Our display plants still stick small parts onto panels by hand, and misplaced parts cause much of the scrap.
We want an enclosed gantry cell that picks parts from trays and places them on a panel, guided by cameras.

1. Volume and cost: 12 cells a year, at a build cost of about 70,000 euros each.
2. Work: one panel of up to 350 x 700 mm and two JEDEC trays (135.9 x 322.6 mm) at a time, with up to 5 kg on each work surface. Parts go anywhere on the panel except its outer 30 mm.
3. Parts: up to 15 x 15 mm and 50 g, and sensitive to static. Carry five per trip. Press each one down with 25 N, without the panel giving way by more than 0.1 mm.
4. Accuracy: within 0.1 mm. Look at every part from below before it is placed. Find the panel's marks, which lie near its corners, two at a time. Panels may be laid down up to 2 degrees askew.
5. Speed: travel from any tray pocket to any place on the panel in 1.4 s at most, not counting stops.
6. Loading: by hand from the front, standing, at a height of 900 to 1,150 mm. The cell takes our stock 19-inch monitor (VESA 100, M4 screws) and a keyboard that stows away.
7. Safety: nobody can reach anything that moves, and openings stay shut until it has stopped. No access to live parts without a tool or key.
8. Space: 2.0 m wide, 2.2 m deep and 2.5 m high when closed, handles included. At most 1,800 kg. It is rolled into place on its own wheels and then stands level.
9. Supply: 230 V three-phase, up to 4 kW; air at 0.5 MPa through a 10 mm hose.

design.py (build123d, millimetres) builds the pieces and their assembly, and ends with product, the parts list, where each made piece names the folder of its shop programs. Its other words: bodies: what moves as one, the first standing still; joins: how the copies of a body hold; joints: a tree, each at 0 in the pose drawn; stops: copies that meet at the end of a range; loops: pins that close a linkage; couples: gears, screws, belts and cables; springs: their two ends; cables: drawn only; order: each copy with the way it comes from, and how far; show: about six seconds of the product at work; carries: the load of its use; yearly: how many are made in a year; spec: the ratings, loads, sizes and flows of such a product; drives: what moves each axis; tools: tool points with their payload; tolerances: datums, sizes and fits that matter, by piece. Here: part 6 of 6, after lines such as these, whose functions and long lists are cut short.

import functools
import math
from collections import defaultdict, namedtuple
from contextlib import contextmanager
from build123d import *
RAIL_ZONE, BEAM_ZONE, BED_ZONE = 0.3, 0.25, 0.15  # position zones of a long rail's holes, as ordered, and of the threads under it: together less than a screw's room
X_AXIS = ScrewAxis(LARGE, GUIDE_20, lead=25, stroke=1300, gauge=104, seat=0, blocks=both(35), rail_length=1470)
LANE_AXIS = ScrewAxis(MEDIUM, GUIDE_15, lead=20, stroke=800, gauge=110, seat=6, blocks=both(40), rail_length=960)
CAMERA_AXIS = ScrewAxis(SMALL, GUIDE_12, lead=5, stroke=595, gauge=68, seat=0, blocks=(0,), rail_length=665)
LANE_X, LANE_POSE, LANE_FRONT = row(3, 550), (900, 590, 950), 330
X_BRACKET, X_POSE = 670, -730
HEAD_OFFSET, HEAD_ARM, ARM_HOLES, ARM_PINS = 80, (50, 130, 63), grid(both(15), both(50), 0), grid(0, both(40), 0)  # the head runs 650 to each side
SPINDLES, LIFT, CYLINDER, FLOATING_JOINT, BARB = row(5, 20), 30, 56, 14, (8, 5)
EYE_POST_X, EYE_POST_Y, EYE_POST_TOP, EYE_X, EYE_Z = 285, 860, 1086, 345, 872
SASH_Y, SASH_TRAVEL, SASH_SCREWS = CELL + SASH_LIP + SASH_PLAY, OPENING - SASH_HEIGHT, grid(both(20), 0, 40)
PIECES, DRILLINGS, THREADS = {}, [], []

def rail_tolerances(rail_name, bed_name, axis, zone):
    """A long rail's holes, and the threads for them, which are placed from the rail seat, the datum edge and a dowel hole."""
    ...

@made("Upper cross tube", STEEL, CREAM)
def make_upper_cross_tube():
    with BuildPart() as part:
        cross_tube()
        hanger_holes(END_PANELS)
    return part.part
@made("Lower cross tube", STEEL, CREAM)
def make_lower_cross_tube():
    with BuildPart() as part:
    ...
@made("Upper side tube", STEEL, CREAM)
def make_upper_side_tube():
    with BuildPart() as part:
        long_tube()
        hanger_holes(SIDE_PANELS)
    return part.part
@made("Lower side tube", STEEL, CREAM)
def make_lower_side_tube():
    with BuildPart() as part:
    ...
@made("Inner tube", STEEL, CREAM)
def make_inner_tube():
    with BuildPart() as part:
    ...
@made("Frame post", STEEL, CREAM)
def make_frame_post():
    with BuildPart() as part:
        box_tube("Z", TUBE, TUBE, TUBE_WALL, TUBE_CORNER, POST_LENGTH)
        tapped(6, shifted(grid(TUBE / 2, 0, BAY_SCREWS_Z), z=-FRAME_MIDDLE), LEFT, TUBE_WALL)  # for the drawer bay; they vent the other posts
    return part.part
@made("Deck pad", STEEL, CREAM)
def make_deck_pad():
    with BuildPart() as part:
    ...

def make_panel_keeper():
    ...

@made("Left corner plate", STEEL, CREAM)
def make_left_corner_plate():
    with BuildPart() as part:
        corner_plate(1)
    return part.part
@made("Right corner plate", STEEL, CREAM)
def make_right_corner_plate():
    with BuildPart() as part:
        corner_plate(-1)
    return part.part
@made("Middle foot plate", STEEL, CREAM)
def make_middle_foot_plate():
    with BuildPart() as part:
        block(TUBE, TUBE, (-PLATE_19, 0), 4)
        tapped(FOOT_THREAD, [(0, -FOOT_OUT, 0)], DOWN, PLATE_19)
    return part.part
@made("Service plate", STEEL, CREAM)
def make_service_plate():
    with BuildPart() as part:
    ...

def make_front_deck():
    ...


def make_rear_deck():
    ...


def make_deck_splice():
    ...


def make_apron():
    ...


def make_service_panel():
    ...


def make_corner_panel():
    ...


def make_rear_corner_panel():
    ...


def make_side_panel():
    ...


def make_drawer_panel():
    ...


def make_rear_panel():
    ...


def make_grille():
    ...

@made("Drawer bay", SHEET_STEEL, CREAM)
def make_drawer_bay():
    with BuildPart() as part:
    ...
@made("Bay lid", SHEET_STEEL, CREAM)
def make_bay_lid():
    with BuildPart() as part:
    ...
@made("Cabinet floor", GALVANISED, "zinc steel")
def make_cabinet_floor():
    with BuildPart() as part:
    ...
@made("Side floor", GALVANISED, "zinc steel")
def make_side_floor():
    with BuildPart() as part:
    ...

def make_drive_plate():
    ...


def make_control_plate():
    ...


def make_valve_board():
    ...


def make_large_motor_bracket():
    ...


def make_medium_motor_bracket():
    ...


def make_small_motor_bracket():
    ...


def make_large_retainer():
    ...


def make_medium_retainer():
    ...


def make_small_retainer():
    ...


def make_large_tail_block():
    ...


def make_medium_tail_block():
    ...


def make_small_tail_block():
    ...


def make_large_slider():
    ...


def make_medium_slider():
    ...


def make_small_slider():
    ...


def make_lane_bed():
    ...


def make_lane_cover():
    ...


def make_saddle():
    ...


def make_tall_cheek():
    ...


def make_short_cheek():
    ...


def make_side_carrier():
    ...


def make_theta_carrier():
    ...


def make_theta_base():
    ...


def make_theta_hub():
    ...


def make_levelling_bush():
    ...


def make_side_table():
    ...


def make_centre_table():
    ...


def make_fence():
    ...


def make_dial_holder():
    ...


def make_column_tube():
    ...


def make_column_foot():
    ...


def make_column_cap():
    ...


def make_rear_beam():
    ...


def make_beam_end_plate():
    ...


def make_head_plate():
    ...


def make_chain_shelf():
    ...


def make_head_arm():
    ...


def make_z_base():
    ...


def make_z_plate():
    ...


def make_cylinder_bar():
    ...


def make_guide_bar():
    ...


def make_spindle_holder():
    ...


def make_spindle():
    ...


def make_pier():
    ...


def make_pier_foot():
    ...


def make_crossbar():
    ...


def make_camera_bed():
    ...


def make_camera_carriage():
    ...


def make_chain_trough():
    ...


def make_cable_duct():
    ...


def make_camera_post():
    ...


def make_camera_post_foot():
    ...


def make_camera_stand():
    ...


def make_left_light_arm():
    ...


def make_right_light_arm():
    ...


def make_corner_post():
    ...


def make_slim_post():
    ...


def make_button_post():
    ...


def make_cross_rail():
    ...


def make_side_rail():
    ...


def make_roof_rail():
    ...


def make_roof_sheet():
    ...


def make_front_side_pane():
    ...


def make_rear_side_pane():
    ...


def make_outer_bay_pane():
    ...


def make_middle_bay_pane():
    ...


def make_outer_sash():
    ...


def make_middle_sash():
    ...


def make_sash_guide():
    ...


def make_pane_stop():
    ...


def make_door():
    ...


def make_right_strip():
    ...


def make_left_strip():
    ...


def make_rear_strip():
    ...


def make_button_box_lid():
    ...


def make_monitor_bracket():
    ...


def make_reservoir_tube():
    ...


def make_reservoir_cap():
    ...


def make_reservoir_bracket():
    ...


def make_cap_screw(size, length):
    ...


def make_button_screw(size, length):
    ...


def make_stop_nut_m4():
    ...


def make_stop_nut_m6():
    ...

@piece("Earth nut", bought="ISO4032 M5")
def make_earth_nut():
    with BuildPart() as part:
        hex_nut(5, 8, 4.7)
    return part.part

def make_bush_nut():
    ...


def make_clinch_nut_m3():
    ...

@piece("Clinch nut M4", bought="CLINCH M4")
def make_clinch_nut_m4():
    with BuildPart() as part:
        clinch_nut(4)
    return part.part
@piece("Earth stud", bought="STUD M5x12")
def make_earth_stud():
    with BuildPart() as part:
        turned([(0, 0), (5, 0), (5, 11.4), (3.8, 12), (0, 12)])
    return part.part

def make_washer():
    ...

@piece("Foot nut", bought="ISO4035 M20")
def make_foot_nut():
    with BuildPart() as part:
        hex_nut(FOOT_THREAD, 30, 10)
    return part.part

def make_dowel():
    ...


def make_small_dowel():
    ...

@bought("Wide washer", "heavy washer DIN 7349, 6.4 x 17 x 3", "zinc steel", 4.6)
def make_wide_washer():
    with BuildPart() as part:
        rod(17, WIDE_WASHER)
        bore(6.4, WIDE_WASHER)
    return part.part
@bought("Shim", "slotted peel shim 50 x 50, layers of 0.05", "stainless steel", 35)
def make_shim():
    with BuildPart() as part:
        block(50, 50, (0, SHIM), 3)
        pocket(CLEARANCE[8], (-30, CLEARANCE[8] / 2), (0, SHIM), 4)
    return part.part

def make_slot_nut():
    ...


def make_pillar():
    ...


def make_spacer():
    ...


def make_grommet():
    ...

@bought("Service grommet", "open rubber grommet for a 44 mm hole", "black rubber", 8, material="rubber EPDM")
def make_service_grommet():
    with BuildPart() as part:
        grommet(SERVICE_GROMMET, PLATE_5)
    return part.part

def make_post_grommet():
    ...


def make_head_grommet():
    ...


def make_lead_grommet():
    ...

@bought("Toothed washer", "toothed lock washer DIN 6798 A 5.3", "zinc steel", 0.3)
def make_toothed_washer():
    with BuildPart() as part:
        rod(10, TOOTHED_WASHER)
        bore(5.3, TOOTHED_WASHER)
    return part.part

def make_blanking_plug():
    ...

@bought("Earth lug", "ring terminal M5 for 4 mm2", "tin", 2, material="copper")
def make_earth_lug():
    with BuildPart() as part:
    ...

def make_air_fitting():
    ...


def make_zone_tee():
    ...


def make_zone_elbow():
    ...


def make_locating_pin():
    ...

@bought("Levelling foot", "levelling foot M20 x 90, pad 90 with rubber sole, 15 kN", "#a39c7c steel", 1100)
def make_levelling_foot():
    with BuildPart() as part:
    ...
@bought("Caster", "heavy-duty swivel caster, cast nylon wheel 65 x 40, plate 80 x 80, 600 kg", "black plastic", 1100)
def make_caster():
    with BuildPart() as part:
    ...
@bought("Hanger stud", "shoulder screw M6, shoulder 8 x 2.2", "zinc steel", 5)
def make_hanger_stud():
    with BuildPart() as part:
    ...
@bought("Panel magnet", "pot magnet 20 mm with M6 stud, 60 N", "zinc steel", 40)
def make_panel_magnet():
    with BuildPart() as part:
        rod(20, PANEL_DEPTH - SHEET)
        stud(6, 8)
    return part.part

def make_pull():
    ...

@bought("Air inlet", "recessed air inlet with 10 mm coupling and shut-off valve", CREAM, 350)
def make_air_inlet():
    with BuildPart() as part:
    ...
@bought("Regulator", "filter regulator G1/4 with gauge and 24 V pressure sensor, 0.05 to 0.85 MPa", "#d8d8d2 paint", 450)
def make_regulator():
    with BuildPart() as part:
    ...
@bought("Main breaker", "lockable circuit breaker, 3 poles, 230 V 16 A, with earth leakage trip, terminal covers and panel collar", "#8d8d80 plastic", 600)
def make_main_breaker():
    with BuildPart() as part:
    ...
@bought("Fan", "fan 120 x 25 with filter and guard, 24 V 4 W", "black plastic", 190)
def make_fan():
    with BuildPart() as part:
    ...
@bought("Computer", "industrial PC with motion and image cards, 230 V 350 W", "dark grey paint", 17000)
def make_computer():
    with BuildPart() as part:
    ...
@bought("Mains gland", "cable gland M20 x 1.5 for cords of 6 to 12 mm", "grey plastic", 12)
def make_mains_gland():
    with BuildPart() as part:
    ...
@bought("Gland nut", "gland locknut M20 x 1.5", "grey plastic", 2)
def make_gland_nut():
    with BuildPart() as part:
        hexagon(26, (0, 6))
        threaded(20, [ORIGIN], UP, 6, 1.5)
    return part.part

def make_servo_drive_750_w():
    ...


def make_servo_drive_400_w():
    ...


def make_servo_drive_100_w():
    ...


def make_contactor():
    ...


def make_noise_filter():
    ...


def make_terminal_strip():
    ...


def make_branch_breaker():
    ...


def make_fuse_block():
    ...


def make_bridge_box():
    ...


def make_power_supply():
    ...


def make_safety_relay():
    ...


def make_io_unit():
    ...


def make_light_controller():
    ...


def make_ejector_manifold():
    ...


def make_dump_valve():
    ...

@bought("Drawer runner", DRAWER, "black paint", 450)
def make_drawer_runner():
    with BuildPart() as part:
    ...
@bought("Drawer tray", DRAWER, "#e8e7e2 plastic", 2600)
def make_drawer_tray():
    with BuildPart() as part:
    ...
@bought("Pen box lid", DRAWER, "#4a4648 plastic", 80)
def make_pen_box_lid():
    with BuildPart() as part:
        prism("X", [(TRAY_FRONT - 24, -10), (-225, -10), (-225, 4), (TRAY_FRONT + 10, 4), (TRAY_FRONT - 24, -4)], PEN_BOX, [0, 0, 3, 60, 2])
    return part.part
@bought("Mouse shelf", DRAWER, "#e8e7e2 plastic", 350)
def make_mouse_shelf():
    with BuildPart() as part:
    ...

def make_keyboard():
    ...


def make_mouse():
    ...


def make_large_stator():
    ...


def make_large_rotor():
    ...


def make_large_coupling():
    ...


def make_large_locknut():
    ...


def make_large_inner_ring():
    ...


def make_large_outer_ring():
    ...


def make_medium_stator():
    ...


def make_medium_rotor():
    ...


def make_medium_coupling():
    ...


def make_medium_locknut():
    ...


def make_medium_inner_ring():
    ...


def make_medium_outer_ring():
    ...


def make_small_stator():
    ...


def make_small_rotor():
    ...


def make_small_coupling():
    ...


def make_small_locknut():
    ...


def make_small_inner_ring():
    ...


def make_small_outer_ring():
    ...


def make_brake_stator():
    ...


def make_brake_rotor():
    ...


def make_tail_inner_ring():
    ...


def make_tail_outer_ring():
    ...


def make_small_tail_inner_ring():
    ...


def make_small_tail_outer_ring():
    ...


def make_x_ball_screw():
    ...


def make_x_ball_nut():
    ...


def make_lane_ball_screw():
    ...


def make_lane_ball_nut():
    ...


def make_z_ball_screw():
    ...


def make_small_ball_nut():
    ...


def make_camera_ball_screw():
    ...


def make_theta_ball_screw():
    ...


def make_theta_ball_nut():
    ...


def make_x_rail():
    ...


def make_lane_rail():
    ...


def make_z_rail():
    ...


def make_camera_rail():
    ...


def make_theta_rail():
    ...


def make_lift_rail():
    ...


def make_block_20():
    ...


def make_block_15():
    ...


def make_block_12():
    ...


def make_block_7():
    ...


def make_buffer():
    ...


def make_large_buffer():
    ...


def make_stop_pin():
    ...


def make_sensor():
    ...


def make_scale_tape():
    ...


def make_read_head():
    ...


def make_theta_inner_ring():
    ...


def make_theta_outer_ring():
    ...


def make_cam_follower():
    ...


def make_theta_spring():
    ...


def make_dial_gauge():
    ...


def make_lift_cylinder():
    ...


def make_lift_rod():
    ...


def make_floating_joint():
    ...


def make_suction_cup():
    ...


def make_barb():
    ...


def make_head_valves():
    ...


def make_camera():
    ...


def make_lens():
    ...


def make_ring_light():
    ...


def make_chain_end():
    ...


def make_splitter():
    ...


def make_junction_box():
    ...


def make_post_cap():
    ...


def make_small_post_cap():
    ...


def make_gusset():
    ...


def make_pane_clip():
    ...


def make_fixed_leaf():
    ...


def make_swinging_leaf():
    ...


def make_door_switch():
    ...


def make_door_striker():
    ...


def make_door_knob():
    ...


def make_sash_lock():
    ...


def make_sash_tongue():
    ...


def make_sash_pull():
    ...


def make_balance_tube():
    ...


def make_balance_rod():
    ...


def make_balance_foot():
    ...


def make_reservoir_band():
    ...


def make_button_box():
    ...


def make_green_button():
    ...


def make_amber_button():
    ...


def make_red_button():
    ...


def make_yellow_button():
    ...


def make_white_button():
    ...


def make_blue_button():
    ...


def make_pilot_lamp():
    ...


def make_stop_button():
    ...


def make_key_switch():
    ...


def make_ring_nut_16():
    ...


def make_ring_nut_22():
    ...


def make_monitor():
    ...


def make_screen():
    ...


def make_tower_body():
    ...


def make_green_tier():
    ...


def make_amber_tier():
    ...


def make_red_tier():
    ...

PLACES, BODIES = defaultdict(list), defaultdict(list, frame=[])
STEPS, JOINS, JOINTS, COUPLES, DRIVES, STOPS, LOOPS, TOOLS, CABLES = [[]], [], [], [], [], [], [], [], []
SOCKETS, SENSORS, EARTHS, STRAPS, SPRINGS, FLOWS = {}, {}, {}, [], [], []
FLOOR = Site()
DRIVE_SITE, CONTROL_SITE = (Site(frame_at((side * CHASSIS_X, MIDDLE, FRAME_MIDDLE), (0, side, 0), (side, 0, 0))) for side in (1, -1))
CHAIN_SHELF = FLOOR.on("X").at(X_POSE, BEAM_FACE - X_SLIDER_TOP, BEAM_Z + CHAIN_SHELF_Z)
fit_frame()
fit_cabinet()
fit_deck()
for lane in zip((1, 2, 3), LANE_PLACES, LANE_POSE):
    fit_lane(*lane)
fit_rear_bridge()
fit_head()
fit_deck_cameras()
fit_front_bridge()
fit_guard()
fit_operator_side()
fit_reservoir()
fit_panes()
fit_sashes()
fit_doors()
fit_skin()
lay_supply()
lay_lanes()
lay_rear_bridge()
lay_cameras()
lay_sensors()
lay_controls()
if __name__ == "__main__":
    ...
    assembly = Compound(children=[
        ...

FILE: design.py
        PLACES["Drive plate"][0] * make_drive_plate(),  # Drive plate-1
        PLACES["Servo drive 750 W"][0] * make_servo_drive_750_w(),  # Servo drive 750 W-1
        *[place * make_servo_drive_400_w() for place in PLACES["Servo drive 400 W"]],  # Servo drive 400 W
        *[place * make_servo_drive_100_w() for place in PLACES["Servo drive 100 W"]],  # Servo drive 100 W
        *[place * make_contactor() for place in PLACES["Contactor"]],  # Contactor
        PLACES["Noise filter"][0] * make_noise_filter(),  # Noise filter-1
        PLACES["Terminal strip"][0] * make_terminal_strip(),  # Terminal strip-1
        *[place * make_branch_breaker() for place in PLACES["Branch breaker"]],  # Branch breaker
        PLACES["Control plate"][0] * make_control_plate(),  # Control plate-1
        PLACES["Power supply"][0] * make_power_supply(),  # Power supply-1
        PLACES["Safety relay"][0] * make_safety_relay(),  # Safety relay-1
        *[place * make_io_unit() for place in PLACES["IO unit"]],  # IO unit
        PLACES["Light controller"][0] * make_light_controller(),  # Light controller-1
        PLACES["Ejector manifold"][0] * make_ejector_manifold(),  # Ejector manifold-1
        PLACES["Fuse block"][0] * make_fuse_block(),  # Fuse block-1
        PLACES["Dump valve"][0] * make_dump_valve(),  # Dump valve-1
        *[place * make_clinch_nut_m3() for place in PLACES["Clinch nut M3"]],  # Clinch nut M3
        *[place * make_pillar() for place in PLACES["Pillar"]],  # Pillar
        *[place * make_valve_board() for place in PLACES["Valve board"]],  # Valve board
        *[place * make_cap_screw(3, 6) for place in PLACES["Cap screw M3x6"]],  # Cap screw M3x6
        PLACES["Front deck"][0] * make_front_deck(),  # Front deck-1
        *[place * make_deck_splice() for place in PLACES["Deck splice"]],  # Deck splice
        *[place * make_dowel() for place in PLACES["Dowel"]],  # Dowel
        PLACES["Rear deck"][0] * make_rear_deck(),  # Rear deck-1
        *[place * make_cap_screw(8, 16) for place in PLACES["Cap screw M8x16"]],  # Cap screw M8x16
        *[place * make_grommet() for place in PLACES["Grommet"]],  # Grommet
        *[place * make_lane_bed() for place in PLACES["Lane bed"]],  # Lane bed
        *[place * make_cap_screw(6, 20) for place in PLACES["Cap screw M6x20"]],  # Cap screw M6x20
        *[place * make_lane_rail() for place in PLACES["Lane rail"]],  # Lane rail
        *[place * make_cap_screw(4, 16) for place in PLACES["Cap screw M4x16"]],  # Cap screw M4x16
        *[place * make_block_15() for place in PLACES["Block 15"]],  # Block 15
        *[place * make_sensor() for place in PLACES["Sensor"]],  # Sensor
        *[place * make_button_screw(3, 8) for place in PLACES["Button screw M3x8"]],  # Button screw M3x8
        *[place * make_medium_slider() for place in PLACES["Medium slider"]],  # Medium slider
        *[place * make_cap_screw(4, 12) for place in PLACES["Cap screw M4x12"]],  # Cap screw M4x12
        *[place * make_small_dowel() for place in PLACES["Small dowel"]],  # Small dowel
        *[place * make_medium_motor_bracket() for place in PLACES["Medium motor bracket"]],  # Medium motor bracket
        *[place * make_medium_inner_ring() for place in PLACES["Medium inner ring"]],  # Medium inner ring
        *[place * make_medium_outer_ring() for place in PLACES["Medium outer ring"]],  # Medium outer ring
        *[place * make_medium_retainer() for place in PLACES["Medium retainer"]],  # Medium retainer
        *[place * make_large_buffer() for place in PLACES["Large buffer"]],  # Large buffer
        *[place * make_cap_screw(6, 25) for place in PLACES["Cap screw M6x25"]],  # Cap screw M6x25
        *[place * make_lane_ball_screw() for place in PLACES["Lane ball screw"]],  # Lane ball screw
        *[place * make_lane_ball_nut() for place in PLACES["Lane ball nut"]],  # Lane ball nut
        *[place * make_medium_locknut() for place in PLACES["Medium locknut"]],  # Medium locknut
        *[place * make_medium_coupling() for place in PLACES["Medium coupling"]],  # Medium coupling
        *[place * make_medium_stator() for place in PLACES["Medium stator"]],  # Medium stator
        *[place * make_medium_rotor() for place in PLACES["Medium rotor"]],  # Medium rotor
        *[place * make_cap_screw(5, 16) for place in PLACES["Cap screw M5x16"]],  # Cap screw M5x16
        *[place * make_tail_inner_ring() for place in PLACES["Tail inner ring"]],  # Tail inner ring
        *[place * make_tail_outer_ring() for place in PLACES["Tail outer ring"]],  # Tail outer ring
        *[place * make_medium_tail_block() for place in PLACES["Medium tail block"]],  # Medium tail block
        *[place * make_lane_cover() for place in PLACES["Lane cover"]],  # Lane cover
        *[place * make_button_screw(4, 8) for place in PLACES["Button screw M4x8"]],  # Button screw M4x8
        *[place * make_saddle() for place in PLACES["Saddle"]],  # Saddle
        *[place * make_tall_cheek() for place in PLACES["Tall cheek"]],  # Tall cheek
        *[place * make_cap_screw(6, 16) for place in PLACES["Cap screw M6x16"]],  # Cap screw M6x16
        *[place * make_chain_end() for place in PLACES["Chain end"]],  # Chain end
        *[place * make_side_carrier() for place in PLACES["Side carrier"]],  # Side carrier
        *[place * make_levelling_bush() for place in PLACES["Levelling bush"]],  # Levelling bush
        *[place * make_bush_nut() for place in PLACES["Bush nut"]],  # Bush nut
        *[place * make_side_table() for place in PLACES["Side table"]],  # Side table
        *[place * make_dial_holder() for place in PLACES["Dial holder"]],  # Dial holder
        *[place * make_dial_gauge() for place in PLACES["Dial gauge"]],  # Dial gauge
        *[place * make_cap_screw(5, 20) for place in PLACES["Cap screw M5x20"]],  # Cap screw M5x20
        *[place * make_zone_elbow() for place in PLACES["Zone elbow"]],  # Zone elbow
        *[place * make_zone_tee() for place in PLACES["Zone tee"]],  # Zone tee
        *[place * make_locating_pin() for place in PLACES["Locating pin"]],  # Locating pin
        *[place * make_cap_screw(6, 35) for place in PLACES["Cap screw M6x35"]],  # Cap screw M6x35
        *[place * make_short_cheek() for place in PLACES["Short cheek"]],  # Short cheek
        PLACES["Theta base"][0] * make_theta_base(),  # Theta base-1
        *[place * make_theta_rail() for place in PLACES["Theta rail"]],  # Theta rail
        *[place * make_cap_screw(3, 10) for place in PLACES["Cap screw M3x10"]],  # Cap screw M3x10
        *[place * make_block_12() for place in PLACES["Block 12"]],  # Block 12
        *[place * make_small_slider() for place in PLACES["Small slider"]],  # Small slider
        *[place * make_cap_screw(3, 16) for place in PLACES["Cap screw M3x16"]],  # Cap screw M3x16
        *[place * make_small_motor_bracket() for place in PLACES["Small motor bracket"]],  # Small motor bracket
        *[place * make_small_inner_ring() for place in PLACES["Small inner ring"]],  # Small inner ring
        *[place * make_small_outer_ring() for place in PLACES["Small outer ring"]],  # Small outer ring
        *[place * make_small_retainer() for place in PLACES["Small retainer"]],  # Small retainer
        *[place * make_buffer() for place in PLACES["Buffer"]],  # Buffer
        *[place * make_cap_screw(4, 25) for place in PLACES["Cap screw M4x25"]],  # Cap screw M4x25
        PLACES["Theta ball screw"][0] * make_theta_ball_screw(),  # Theta ball screw-1
        PLACES["Theta ball nut"][0] * make_theta_ball_nut(),  # Theta ball nut-1
        *[place * make_cap_screw(3, 12) for place in PLACES["Cap screw M3x12"]],  # Cap screw M3x12
        *[place * make_small_locknut() for place in PLACES["Small locknut"]],  # Small locknut
        *[place * make_small_coupling() for place in PLACES["Small coupling"]],  # Small coupling
        *[place * make_cap_screw(2, 6) for place in PLACES["Cap screw M2x6"]],  # Cap screw M2x6
        *[place * make_brake_stator() for place in PLACES["Brake stator"]],  # Brake stator
        *[place * make_brake_rotor() for place in PLACES["Brake rotor"]],  # Brake rotor
        *[place * make_stop_pin() for place in PLACES["Stop pin"]],  # Stop pin
        PLACES["Cam follower"][0] * make_cam_follower(),  # Cam follower-1
        *[place * make_spacer() for place in PLACES["Spacer"]],  # Spacer
        PLACES["Theta outer ring"][0] * make_theta_outer_ring(),  # Theta outer ring-1
        PLACES["Theta inner ring"][0] * make_theta_inner_ring(),  # Theta inner ring-1
        PLACES["Theta hub"][0] * make_theta_hub(),  # Theta hub-1
        PLACES["Theta carrier"][0] * make_theta_carrier(),  # Theta carrier-1

        *[place * make_cap_screw(5, 70) for place in PLACES["Cap screw M5x70"]],  # Cap screw M5x70
        PLACES["Theta spring"][0] * make_theta_spring(),  # Theta spring-1
        PLACES["Centre table"][0] * make_centre_table(),  # Centre table-1
        PLACES["Fence"][0] * make_fence(),  # Fence-1
        *[place * make_column_foot() for place in PLACES["Column foot"]],  # Column foot
        *[place * make_column_tube() for place in PLACES["Column tube"]],  # Column tube
        *[place * make_column_cap() for place in PLACES["Column cap"]],  # Column cap
        *[place * make_cap_screw(10, 30) for place in PLACES["Cap screw M10x30"]],  # Cap screw M10x30
        PLACES["Rear beam"][0] * make_rear_beam(),  # Rear beam-1
        *[place * make_cap_screw(8, 25) for place in PLACES["Cap screw M8x25"]],  # Cap screw M8x25
        PLACES["Scale tape"][0] * make_scale_tape(),  # Scale tape-1
        *[place * make_x_rail() for place in PLACES["X rail"]],  # X rail
        *[place * make_block_20() for place in PLACES["Block 20"]],  # Block 20
        PLACES["Large slider"][0] * make_large_slider(),  # Large slider-1
        PLACES["Read head"][0] * make_read_head(),  # Read head-1
        PLACES["Large motor bracket"][0] * make_large_motor_bracket(),  # Large motor bracket-1
        PLACES["Large inner ring"][0] * make_large_inner_ring(),  # Large inner ring-1
        PLACES["Large outer ring"][0] * make_large_outer_ring(),  # Large outer ring-1
        PLACES["Large retainer"][0] * make_large_retainer(),  # Large retainer-1
        *[place * make_cap_screw(5, 12) for place in PLACES["Cap screw M5x12"]],  # Cap screw M5x12
        *[place * make_cap_screw(6, 30) for place in PLACES["Cap screw M6x30"]],  # Cap screw M6x30
        PLACES["X ball screw"][0] * make_x_ball_screw(),  # X ball screw-1
        PLACES["X ball nut"][0] * make_x_ball_nut(),  # X ball nut-1
        PLACES["Large locknut"][0] * make_large_locknut(),  # Large locknut-1
        PLACES["Large coupling"][0] * make_large_coupling(),  # Large coupling-1
        PLACES["Large stator"][0] * make_large_stator(),  # Large stator-1
        PLACES["Large rotor"][0] * make_large_rotor(),  # Large rotor-1
        PLACES["Large tail block"][0] * make_large_tail_block(),  # Large tail block-1
        *[place * make_beam_end_plate() for place in PLACES["Beam end plate"]],  # Beam end plate
        *[place * make_button_screw(5, 12) for place in PLACES["Button screw M5x12"]],  # Button screw M5x12
        PLACES["Bridge box"][0] * make_bridge_box(),  # Bridge box-1
        PLACES["Head plate"][0] * make_head_plate(),  # Head plate-1
        PLACES["Head grommet"][0] * make_head_grommet(),  # Head grommet-1
        PLACES["Head arm"][0] * make_head_arm(),  # Head arm-1
        PLACES["Z base"][0] * make_z_base(),  # Z base-1
        *[place * make_z_rail() for place in PLACES["Z rail"]],  # Z rail
        PLACES["Z ball screw"][0] * make_z_ball_screw(),  # Z ball screw-1
        *[place * make_small_ball_nut() for place in PLACES["Small ball nut"]],  # Small ball nut
        PLACES["Z plate"][0] * make_z_plate(),  # Z plate-1
        *[place * make_lift_rail() for place in PLACES["Lift rail"]],  # Lift rail
        *[place * make_block_7() for place in PLACES["Block 7"]],  # Block 7
        *[place * make_spindle_holder() for place in PLACES["Spindle holder"]],  # Spindle holder
        *[place * make_cap_screw(2, 12) for place in PLACES["Cap screw M2x12"]],  # Cap screw M2x12
        *[place * make_barb() for place in PLACES["Barb"]],  # Barb
        *[place * make_floating_joint() for place in PLACES["Floating joint"]],  # Floating joint
        PLACES["Cylinder bar"][0] * make_cylinder_bar(),  # Cylinder bar-1
        *[place * make_cap_screw(3, 20) for place in PLACES["Cap screw M3x20"]],  # Cap screw M3x20
        PLACES["Guide bar"][0] * make_guide_bar(),  # Guide bar-1
        *[place * make_lift_cylinder() for place in PLACES["Lift cylinder"]],  # Lift cylinder
        *[place * make_lift_rod() for place in PLACES["Lift rod"]],  # Lift rod
        *[place * make_spindle() for place in PLACES["Spindle"]],  # Spindle
        *[place * make_suction_cup() for place in PLACES["Suction cup"]],  # Suction cup
        PLACES["Head valves"][0] * make_head_valves(),  # Head valves-1
        PLACES["Chain shelf"][0] * make_chain_shelf(),  # Chain shelf-1
        *[place * make_stop_nut_m4() for place in PLACES["Stop nut M4"]],  # Stop nut M4
        PLACES["Splitter"][0] * make_splitter(),  # Splitter-1
        *[place * make_camera_stand() for place in PLACES["Camera stand"]],  # Camera stand
        *[place * make_cap_screw(6, 50) for place in PLACES["Cap screw M6x50"]],  # Cap screw M6x50
        *[place * make_camera() for place in PLACES["Camera"]],  # Camera
        *[place * make_lens() for place in PLACES["Lens"]],  # Lens
        *[place * make_camera_post_foot() for place in PLACES["Camera post foot"]],  # Camera post foot
        *[place * make_camera_post() for place in PLACES["Camera post"]],  # Camera post
        *[place * make_small_post_cap() for place in PLACES["Small post cap"]],  # Small post cap
        *[place * make_button_screw(8, 16) for place in PLACES["Button screw M8x16"]],  # Button screw M8x16
        *[place * make_slot_nut() for place in PLACES["Slot nut"]],  # Slot nut
        PLACES["Left light arm"][0] * make_left_light_arm(),  # Left light arm-1
        *[place * make_ring_light() for place in PLACES["Ring light"]],  # Ring light
        *[place * make_cap_screw(3, 8) for place in PLACES["Cap screw M3x8"]],  # Cap screw M3x8
        *[place * make_cap_screw(6, 12) for place in PLACES["Cap screw M6x12"]],  # Cap screw M6x12
        PLACES["Right light arm"][0] * make_right_light_arm(),  # Right light arm-1
        *[place * make_pier_foot() for place in PLACES["Pier foot"]],  # Pier foot
        *[place * make_pier() for place in PLACES["Pier"]],  # Pier
        PLACES["Cable duct"][0] * make_cable_duct(),  # Cable duct-1
        *[place * make_button_screw(4, 20) for place in PLACES["Button screw M4x20"]],  # Button screw M4x20
        *[place * make_junction_box() for place in PLACES["Junction box"]],  # Junction box
        PLACES["Crossbar"][0] * make_crossbar(),  # Crossbar-1
        *[place * make_cap_screw(8, 40) for place in PLACES["Cap screw M8x40"]],  # Cap screw M8x40
        PLACES["Chain trough"][0] * make_chain_trough(),  # Chain trough-1
        *[place * make_button_screw(6, 10) for place in PLACES["Button screw M6x10"]],  # Button screw M6x10
        *[place * make_camera_bed() for place in PLACES["Camera bed"]],  # Camera bed
        *[place * make_camera_rail() for place in PLACES["Camera rail"]],  # Camera rail
        *[place * make_camera_ball_screw() for place in PLACES["Camera ball screw"]],  # Camera ball screw
        *[place * make_small_stator() for place in PLACES["Small stator"]],  # Small stator
        *[place * make_small_rotor() for place in PLACES["Small rotor"]],  # Small rotor
        *[place * make_small_tail_inner_ring() for place in PLACES["Small tail inner ring"]],  # Small tail inner ring
        *[place * make_small_tail_outer_ring() for place in PLACES["Small tail outer ring"]],  # Small tail outer ring
        *[place * make_small_tail_block() for place in PLACES["Small tail block"]],  # Small tail block
        *[place * make_camera_carriage() for place in PLACES["Camera carriage"]],  # Camera carriage
        PLACES["Apron"][0] * make_apron(),  # Apron-1
        *[place * make_corner_post() for place in PLACES["Corner post"]],  # Corner post
        *[place * make_slim_post() for place in PLACES["Slim post"]],  # Slim post
        PLACES["Button post"][0] * make_button_post(),  # Button post-1
        *[place * make_gusset() for place in PLACES["Gusset"]],  # Gusset
        *[place * make_cross_rail() for place in PLACES["Cross rail"]],  # Cross rail
        *[place * make_side_rail() for place in PLACES["Side rail"]],  # Side rail
        *[place * make_roof_rail() for place in PLACES["Roof rail"]],  # Roof rail
        *[place * make_pane_stop() for place in PLACES["Pane stop"]],  # Pane stop
        *[place * make_post_cap() for place in PLACES["Post cap"]],  # Post cap
        PLACES["Green tier"][0] * make_green_tier(),  # Green tier-1
        PLACES["Amber tier"][0] * make_amber_tier(),  # Amber tier-1
        PLACES["Red tier"][0] * make_red_tier(),  # Red tier-1
        PLACES["Tower body"][0] * make_tower_body(),  # Tower body-1
        PLACES["Left strip"][0] * make_left_strip(),  # Left strip-1
        *[place * make_button_screw(6, 8) for place in PLACES["Button screw M6x8"]],  # Button screw M6x8
        PLACES["Right strip"][0] * make_right_strip(),  # Right strip-1
        *[place * make_rear_strip() for place in PLACES["Rear strip"]],  # Rear strip
        *[place * make_green_button() for place in PLACES["Green button"]],  # Green button
        *[place * make_amber_button() for place in PLACES["Amber button"]],  # Amber button
        *[place * make_ring_nut_16() for place in PLACES["Ring nut 16"]],  # Ring nut 16
        PLACES["Red button"][0] * make_red_button(),  # Red button-1
        PLACES["Yellow button"][0] * make_yellow_button(),  # Yellow button-1
        PLACES["White button"][0] * make_white_button(),  # White button-1
        PLACES["Blue button"][0] * make_blue_button(),  # Blue button-1
        PLACES["Pilot lamp"][0] * make_pilot_lamp(),  # Pilot lamp-1
        PLACES["Stop button"][0] * make_stop_button(),  # Stop button-1
        *[place * make_key_switch() for place in PLACES["Key switch"]],  # Key switch
        *[place * make_ring_nut_22() for place in PLACES["Ring nut 22"]],  # Ring nut 22
        PLACES["Post grommet"][0] * make_post_grommet(),  # Post grommet-1
        PLACES["Button box"][0] * make_button_box(),  # Button box-1
        *[place * make_button_screw(4, 16) for place in PLACES["Button screw M4x16"]],  # Button screw M4x16
        PLACES["Button box lid"][0] * make_button_box_lid(),  # Button box lid-1
        PLACES["Monitor bracket"][0] * make_monitor_bracket(),  # Monitor bracket-1
        PLACES["Monitor"][0] * make_monitor(),  # Monitor-1
        PLACES["Screen"][0] * make_screen(),  # Screen-1
        *[place * make_reservoir_bracket() for place in PLACES["Reservoir bracket"]],  # Reservoir bracket
        *[place * make_reservoir_cap() for place in PLACES["Reservoir cap"]],  # Reservoir cap
        PLACES["Reservoir tube"][0] * make_reservoir_tube(),  # Reservoir tube-1
        PLACES["Reservoir band"][0] * make_reservoir_band(),  # Reservoir band-1
        PLACES["Air fitting"][0] * make_air_fitting(),  # Air fitting-1
        PLACES["Blanking plug"][0] * make_blanking_plug(),  # Blanking plug-1
        *[place * make_pane_clip() for place in PLACES["Pane clip"]],  # Pane clip
        *[place * make_outer_bay_pane() for place in PLACES["Outer bay pane"]],  # Outer bay pane
        *[place * make_button_screw(5, 16) for place in PLACES["Button screw M5x16"]],  # Button screw M5x16
        PLACES["Middle bay pane"][0] * make_middle_bay_pane(),  # Middle bay pane-1
        *[place * make_front_side_pane() for place in PLACES["Front side pane"]],  # Front side pane
        *[place * make_rear_side_pane() for place in PLACES["Rear side pane"]],  # Rear side pane
        *[place * make_sash_guide() for place in PLACES["Sash guide"]],  # Sash guide
        *[place * make_button_screw(6, 25) for place in PLACES["Button screw M6x25"]],  # Button screw M6x25
        *[place * make_outer_sash() for place in PLACES["Outer sash"]],  # Outer sash
        PLACES["Middle sash"][0] * make_middle_sash(),  # Middle sash-1
        *[place * make_sash_lock() for place in PLACES["Sash lock"]],  # Sash lock
        *[place * make_sash_tongue() for place in PLACES["Sash tongue"]],  # Sash tongue
        *[place * make_sash_pull() for place in PLACES["Sash pull"]],  # Sash pull
        *[place * make_balance_tube() for place in PLACES["Balance tube"]],  # Balance tube
        *[place * make_balance_rod() for place in PLACES["Balance rod"]],  # Balance rod
        *[place * make_balance_foot() for place in PLACES["Balance foot"]],  # Balance foot
        PLACES["Door switch"][0] * make_door_switch(),  # Door switch-1
        *[place * make_door() for place in PLACES["Door"]],  # Door
        *[place * make_swinging_leaf() for place in PLACES["Swinging leaf"]],  # Swinging leaf
        *[place * make_fixed_leaf() for place in PLACES["Fixed leaf"]],  # Fixed leaf
        *[place * make_washer() for place in PLACES["Washer"]],  # Washer
        *[place * make_stop_nut_m6() for place in PLACES["Stop nut M6"]],  # Stop nut M6
        *[place * make_door_striker() for place in PLACES["Door striker"]],  # Door striker
        *[place * make_door_knob() for place in PLACES["Door knob"]],  # Door knob
        *[place * make_roof_sheet() for place in PLACES["Roof sheet"]],  # Roof sheet
        PLACES["Service panel"][0] * make_service_panel(),  # Service panel-1
        *[place * make_pull() for place in PLACES["Pull"]],  # Pull
        PLACES["Drawer panel"][0] * make_drawer_panel(),  # Drawer panel-1
        PLACES["Corner panel"][0] * make_corner_panel(),  # Corner panel-1
        *[place * make_rear_corner_panel() for place in PLACES["Rear corner panel"]],  # Rear corner panel
        PLACES["Rear panel"][0] * make_rear_panel(),  # Rear panel-1
        *[place * make_side_panel() for place in PLACES["Side panel"]],  # Side panel
        *[place * make_panel_keeper() for place in PLACES["Panel keeper"]],  # Panel keeper
        *[place * make_button_screw(4, 40) for place in PLACES["Button screw M4x40"]],  # Button screw M4x40
        PLACES["Grille"][0] * make_grille(),  # Grille-1
        *[place * make_button_screw(3, 6) for place in PLACES["Button screw M3x6"]],  # Button screw M3x6
        PLACES["Lead grommet"][0] * make_lead_grommet(),  # Lead grommet-1
        PLACES["Keyboard"][0] * make_keyboard(),  # Keyboard-1
        PLACES["Mouse"][0] * make_mouse(),  # Mouse-1
    ])

LIFTS_DOWN, LIFTS_UP = ({f"lift {k + 1}": stroke for k in range(len(SPINDLES))} for stroke in (LIFT, 0))

product = {
    "name": "Enclosed gantry process cell",
    "yearly": 12,
    "pieces": PIECES,
    "bodies": BODIES,
    "joins": JOINS,
    "joints": JOINTS,
    "couples": COUPLES,
    "loops": LOOPS,
    "stops": STOPS,
    "springs": SPRINGS,
    "drives": DRIVES,  # theta is driven through its push slide and the slot: 470 to 1
    "tools": TOOLS,
    "tolerances": {**rail_tolerances("X rail", "Rear beam", X_AXIS, BEAM_ZONE), **rail_tolerances("Lane rail", "Lane bed", LANE_AXIS, BED_ZONE),
                   **rail_tolerances("Camera rail", "Camera bed", CAMERA_AXIS, BED_ZONE)},
    # Rails: 3 x 230 V, 10 A from the floor gland through the 16 A main breaker and the noise filter, wired in 1.5 mm2. Unswitched, behind a 6 A breaker each:
    #   the computer (1.5 A), and the 24 V, 10 A supply. Switched by two contactors in series: the terminal strip, which feeds the eight drives.
    # 24 V, 9 A in all, fused at 4 A a way: the safety relay with locks, brakes and dump valve; the IO units with valves and lights; the drives' logic; the five fans; the monitor.
    # X: 750 W drive, 14 A peak; leads by the bridge grommet. Y1 to Y3: 400 W drives, 8.5 A peak; leads by the lane grommets. Motor leads 4 x 0.75 mm2.
    # Theta: 100 W drive, 3.3 A peak, through lane 2's chain. Z: 100 W drive, through the flat cable and the X chain. Cameras 1 and 2: 100 W drives, leads up the piers.
    # Z and theta brakes (24 V, 0.3 A each): their drives' brake outputs, which a safe output feeds.
    # 5 V from the drives: each encoder has its own lead to its drive, and the read head its own to the X drive's scale input, which closes the position loop.
    # Lift and ejector valves (24 V, 25 mA each): outputs, X chain, valve board on the head. Table ejectors: outputs, valve board in the cabinet.
    # Limit, home, vacuum and pressure sensors, buttons, lamps and tower: the two IO units, by the lane leads, the splitter, the junction boxes and the strip looms.
    # Cameras: the computer's image card, which also triggers the light controller of the ring lights. Each lens's light plugs into its camera by a short lead that isn't drawn
    # Stop button, door switch and sash locks: two channels each to the safety relay. A lane's amber button asks to open: the drives brake to rest (0.12 s), after 0.3 s the
    #   relay takes their torque off, closes the brakes and dumps the lifts' air, and after 1 s it frees the locks. Mains and vacuum stay on; the green button starts again.
    # The stop button does the same, and also drops both contactors until it is reset.
    "cables": CABLES,
    "order": STEPS[0],
    "show": [
        {"move": {"X": LANE_X[0] - X_POSE - HEAD_OFFSET, "Y1": 150, "Y2": 420, "Y3": -200, "camera 1": -200, "camera 2": -400}, "seconds": 1.2},
        {"move": LIFTS_DOWN, "seconds": 0.3},
        {"move": {**LIFTS_UP, "Z": 60, "theta push": 6}, "seconds": 0.5},
        {"move": {"X": -EYE_X - X_POSE - HEAD_OFFSET}, "seconds": 0.6},
        {"move": {"X": -X_POSE - HEAD_OFFSET, "theta push": -4}, "seconds": 0.6},
        {"move": {"Z": 0}, "seconds": 0.3},
        *({"move": {**LIFTS_UP, lift: LIFT}, "seconds": 0.15} for lift in LIFTS_UP),  # the parts are placed one at a time
        {"move": {**LIFTS_UP, "Z": 60}, "seconds": 0.3},
        {"move": {"X": LANE_X[2] - X_POSE - HEAD_OFFSET, "theta push": 0}, "seconds": 0.8},
        {"move": {"X": 0, "Z": 0, "Y1": 0, "Y2": 0, "Y3": 0, "camera 1": 0, "camera 2": 0}, "seconds": 1.7},
        {"move": {"middle sash": SASH_TRAVEL}, "seconds": 0.5},
        {"move": {"middle sash": 0}, "seconds": 0.5},
    ],
    "carries": [{"on": [table], "newtons": 50} for table in ("Side table-1", "Centre table-1", "Side table-2")],
    "spec": {"grams": 1530000, "volts": 230, "watts": 4000, "flows": FLOWS, "mates": [["Monitor bracket-1", "VESA 100"]]},
}
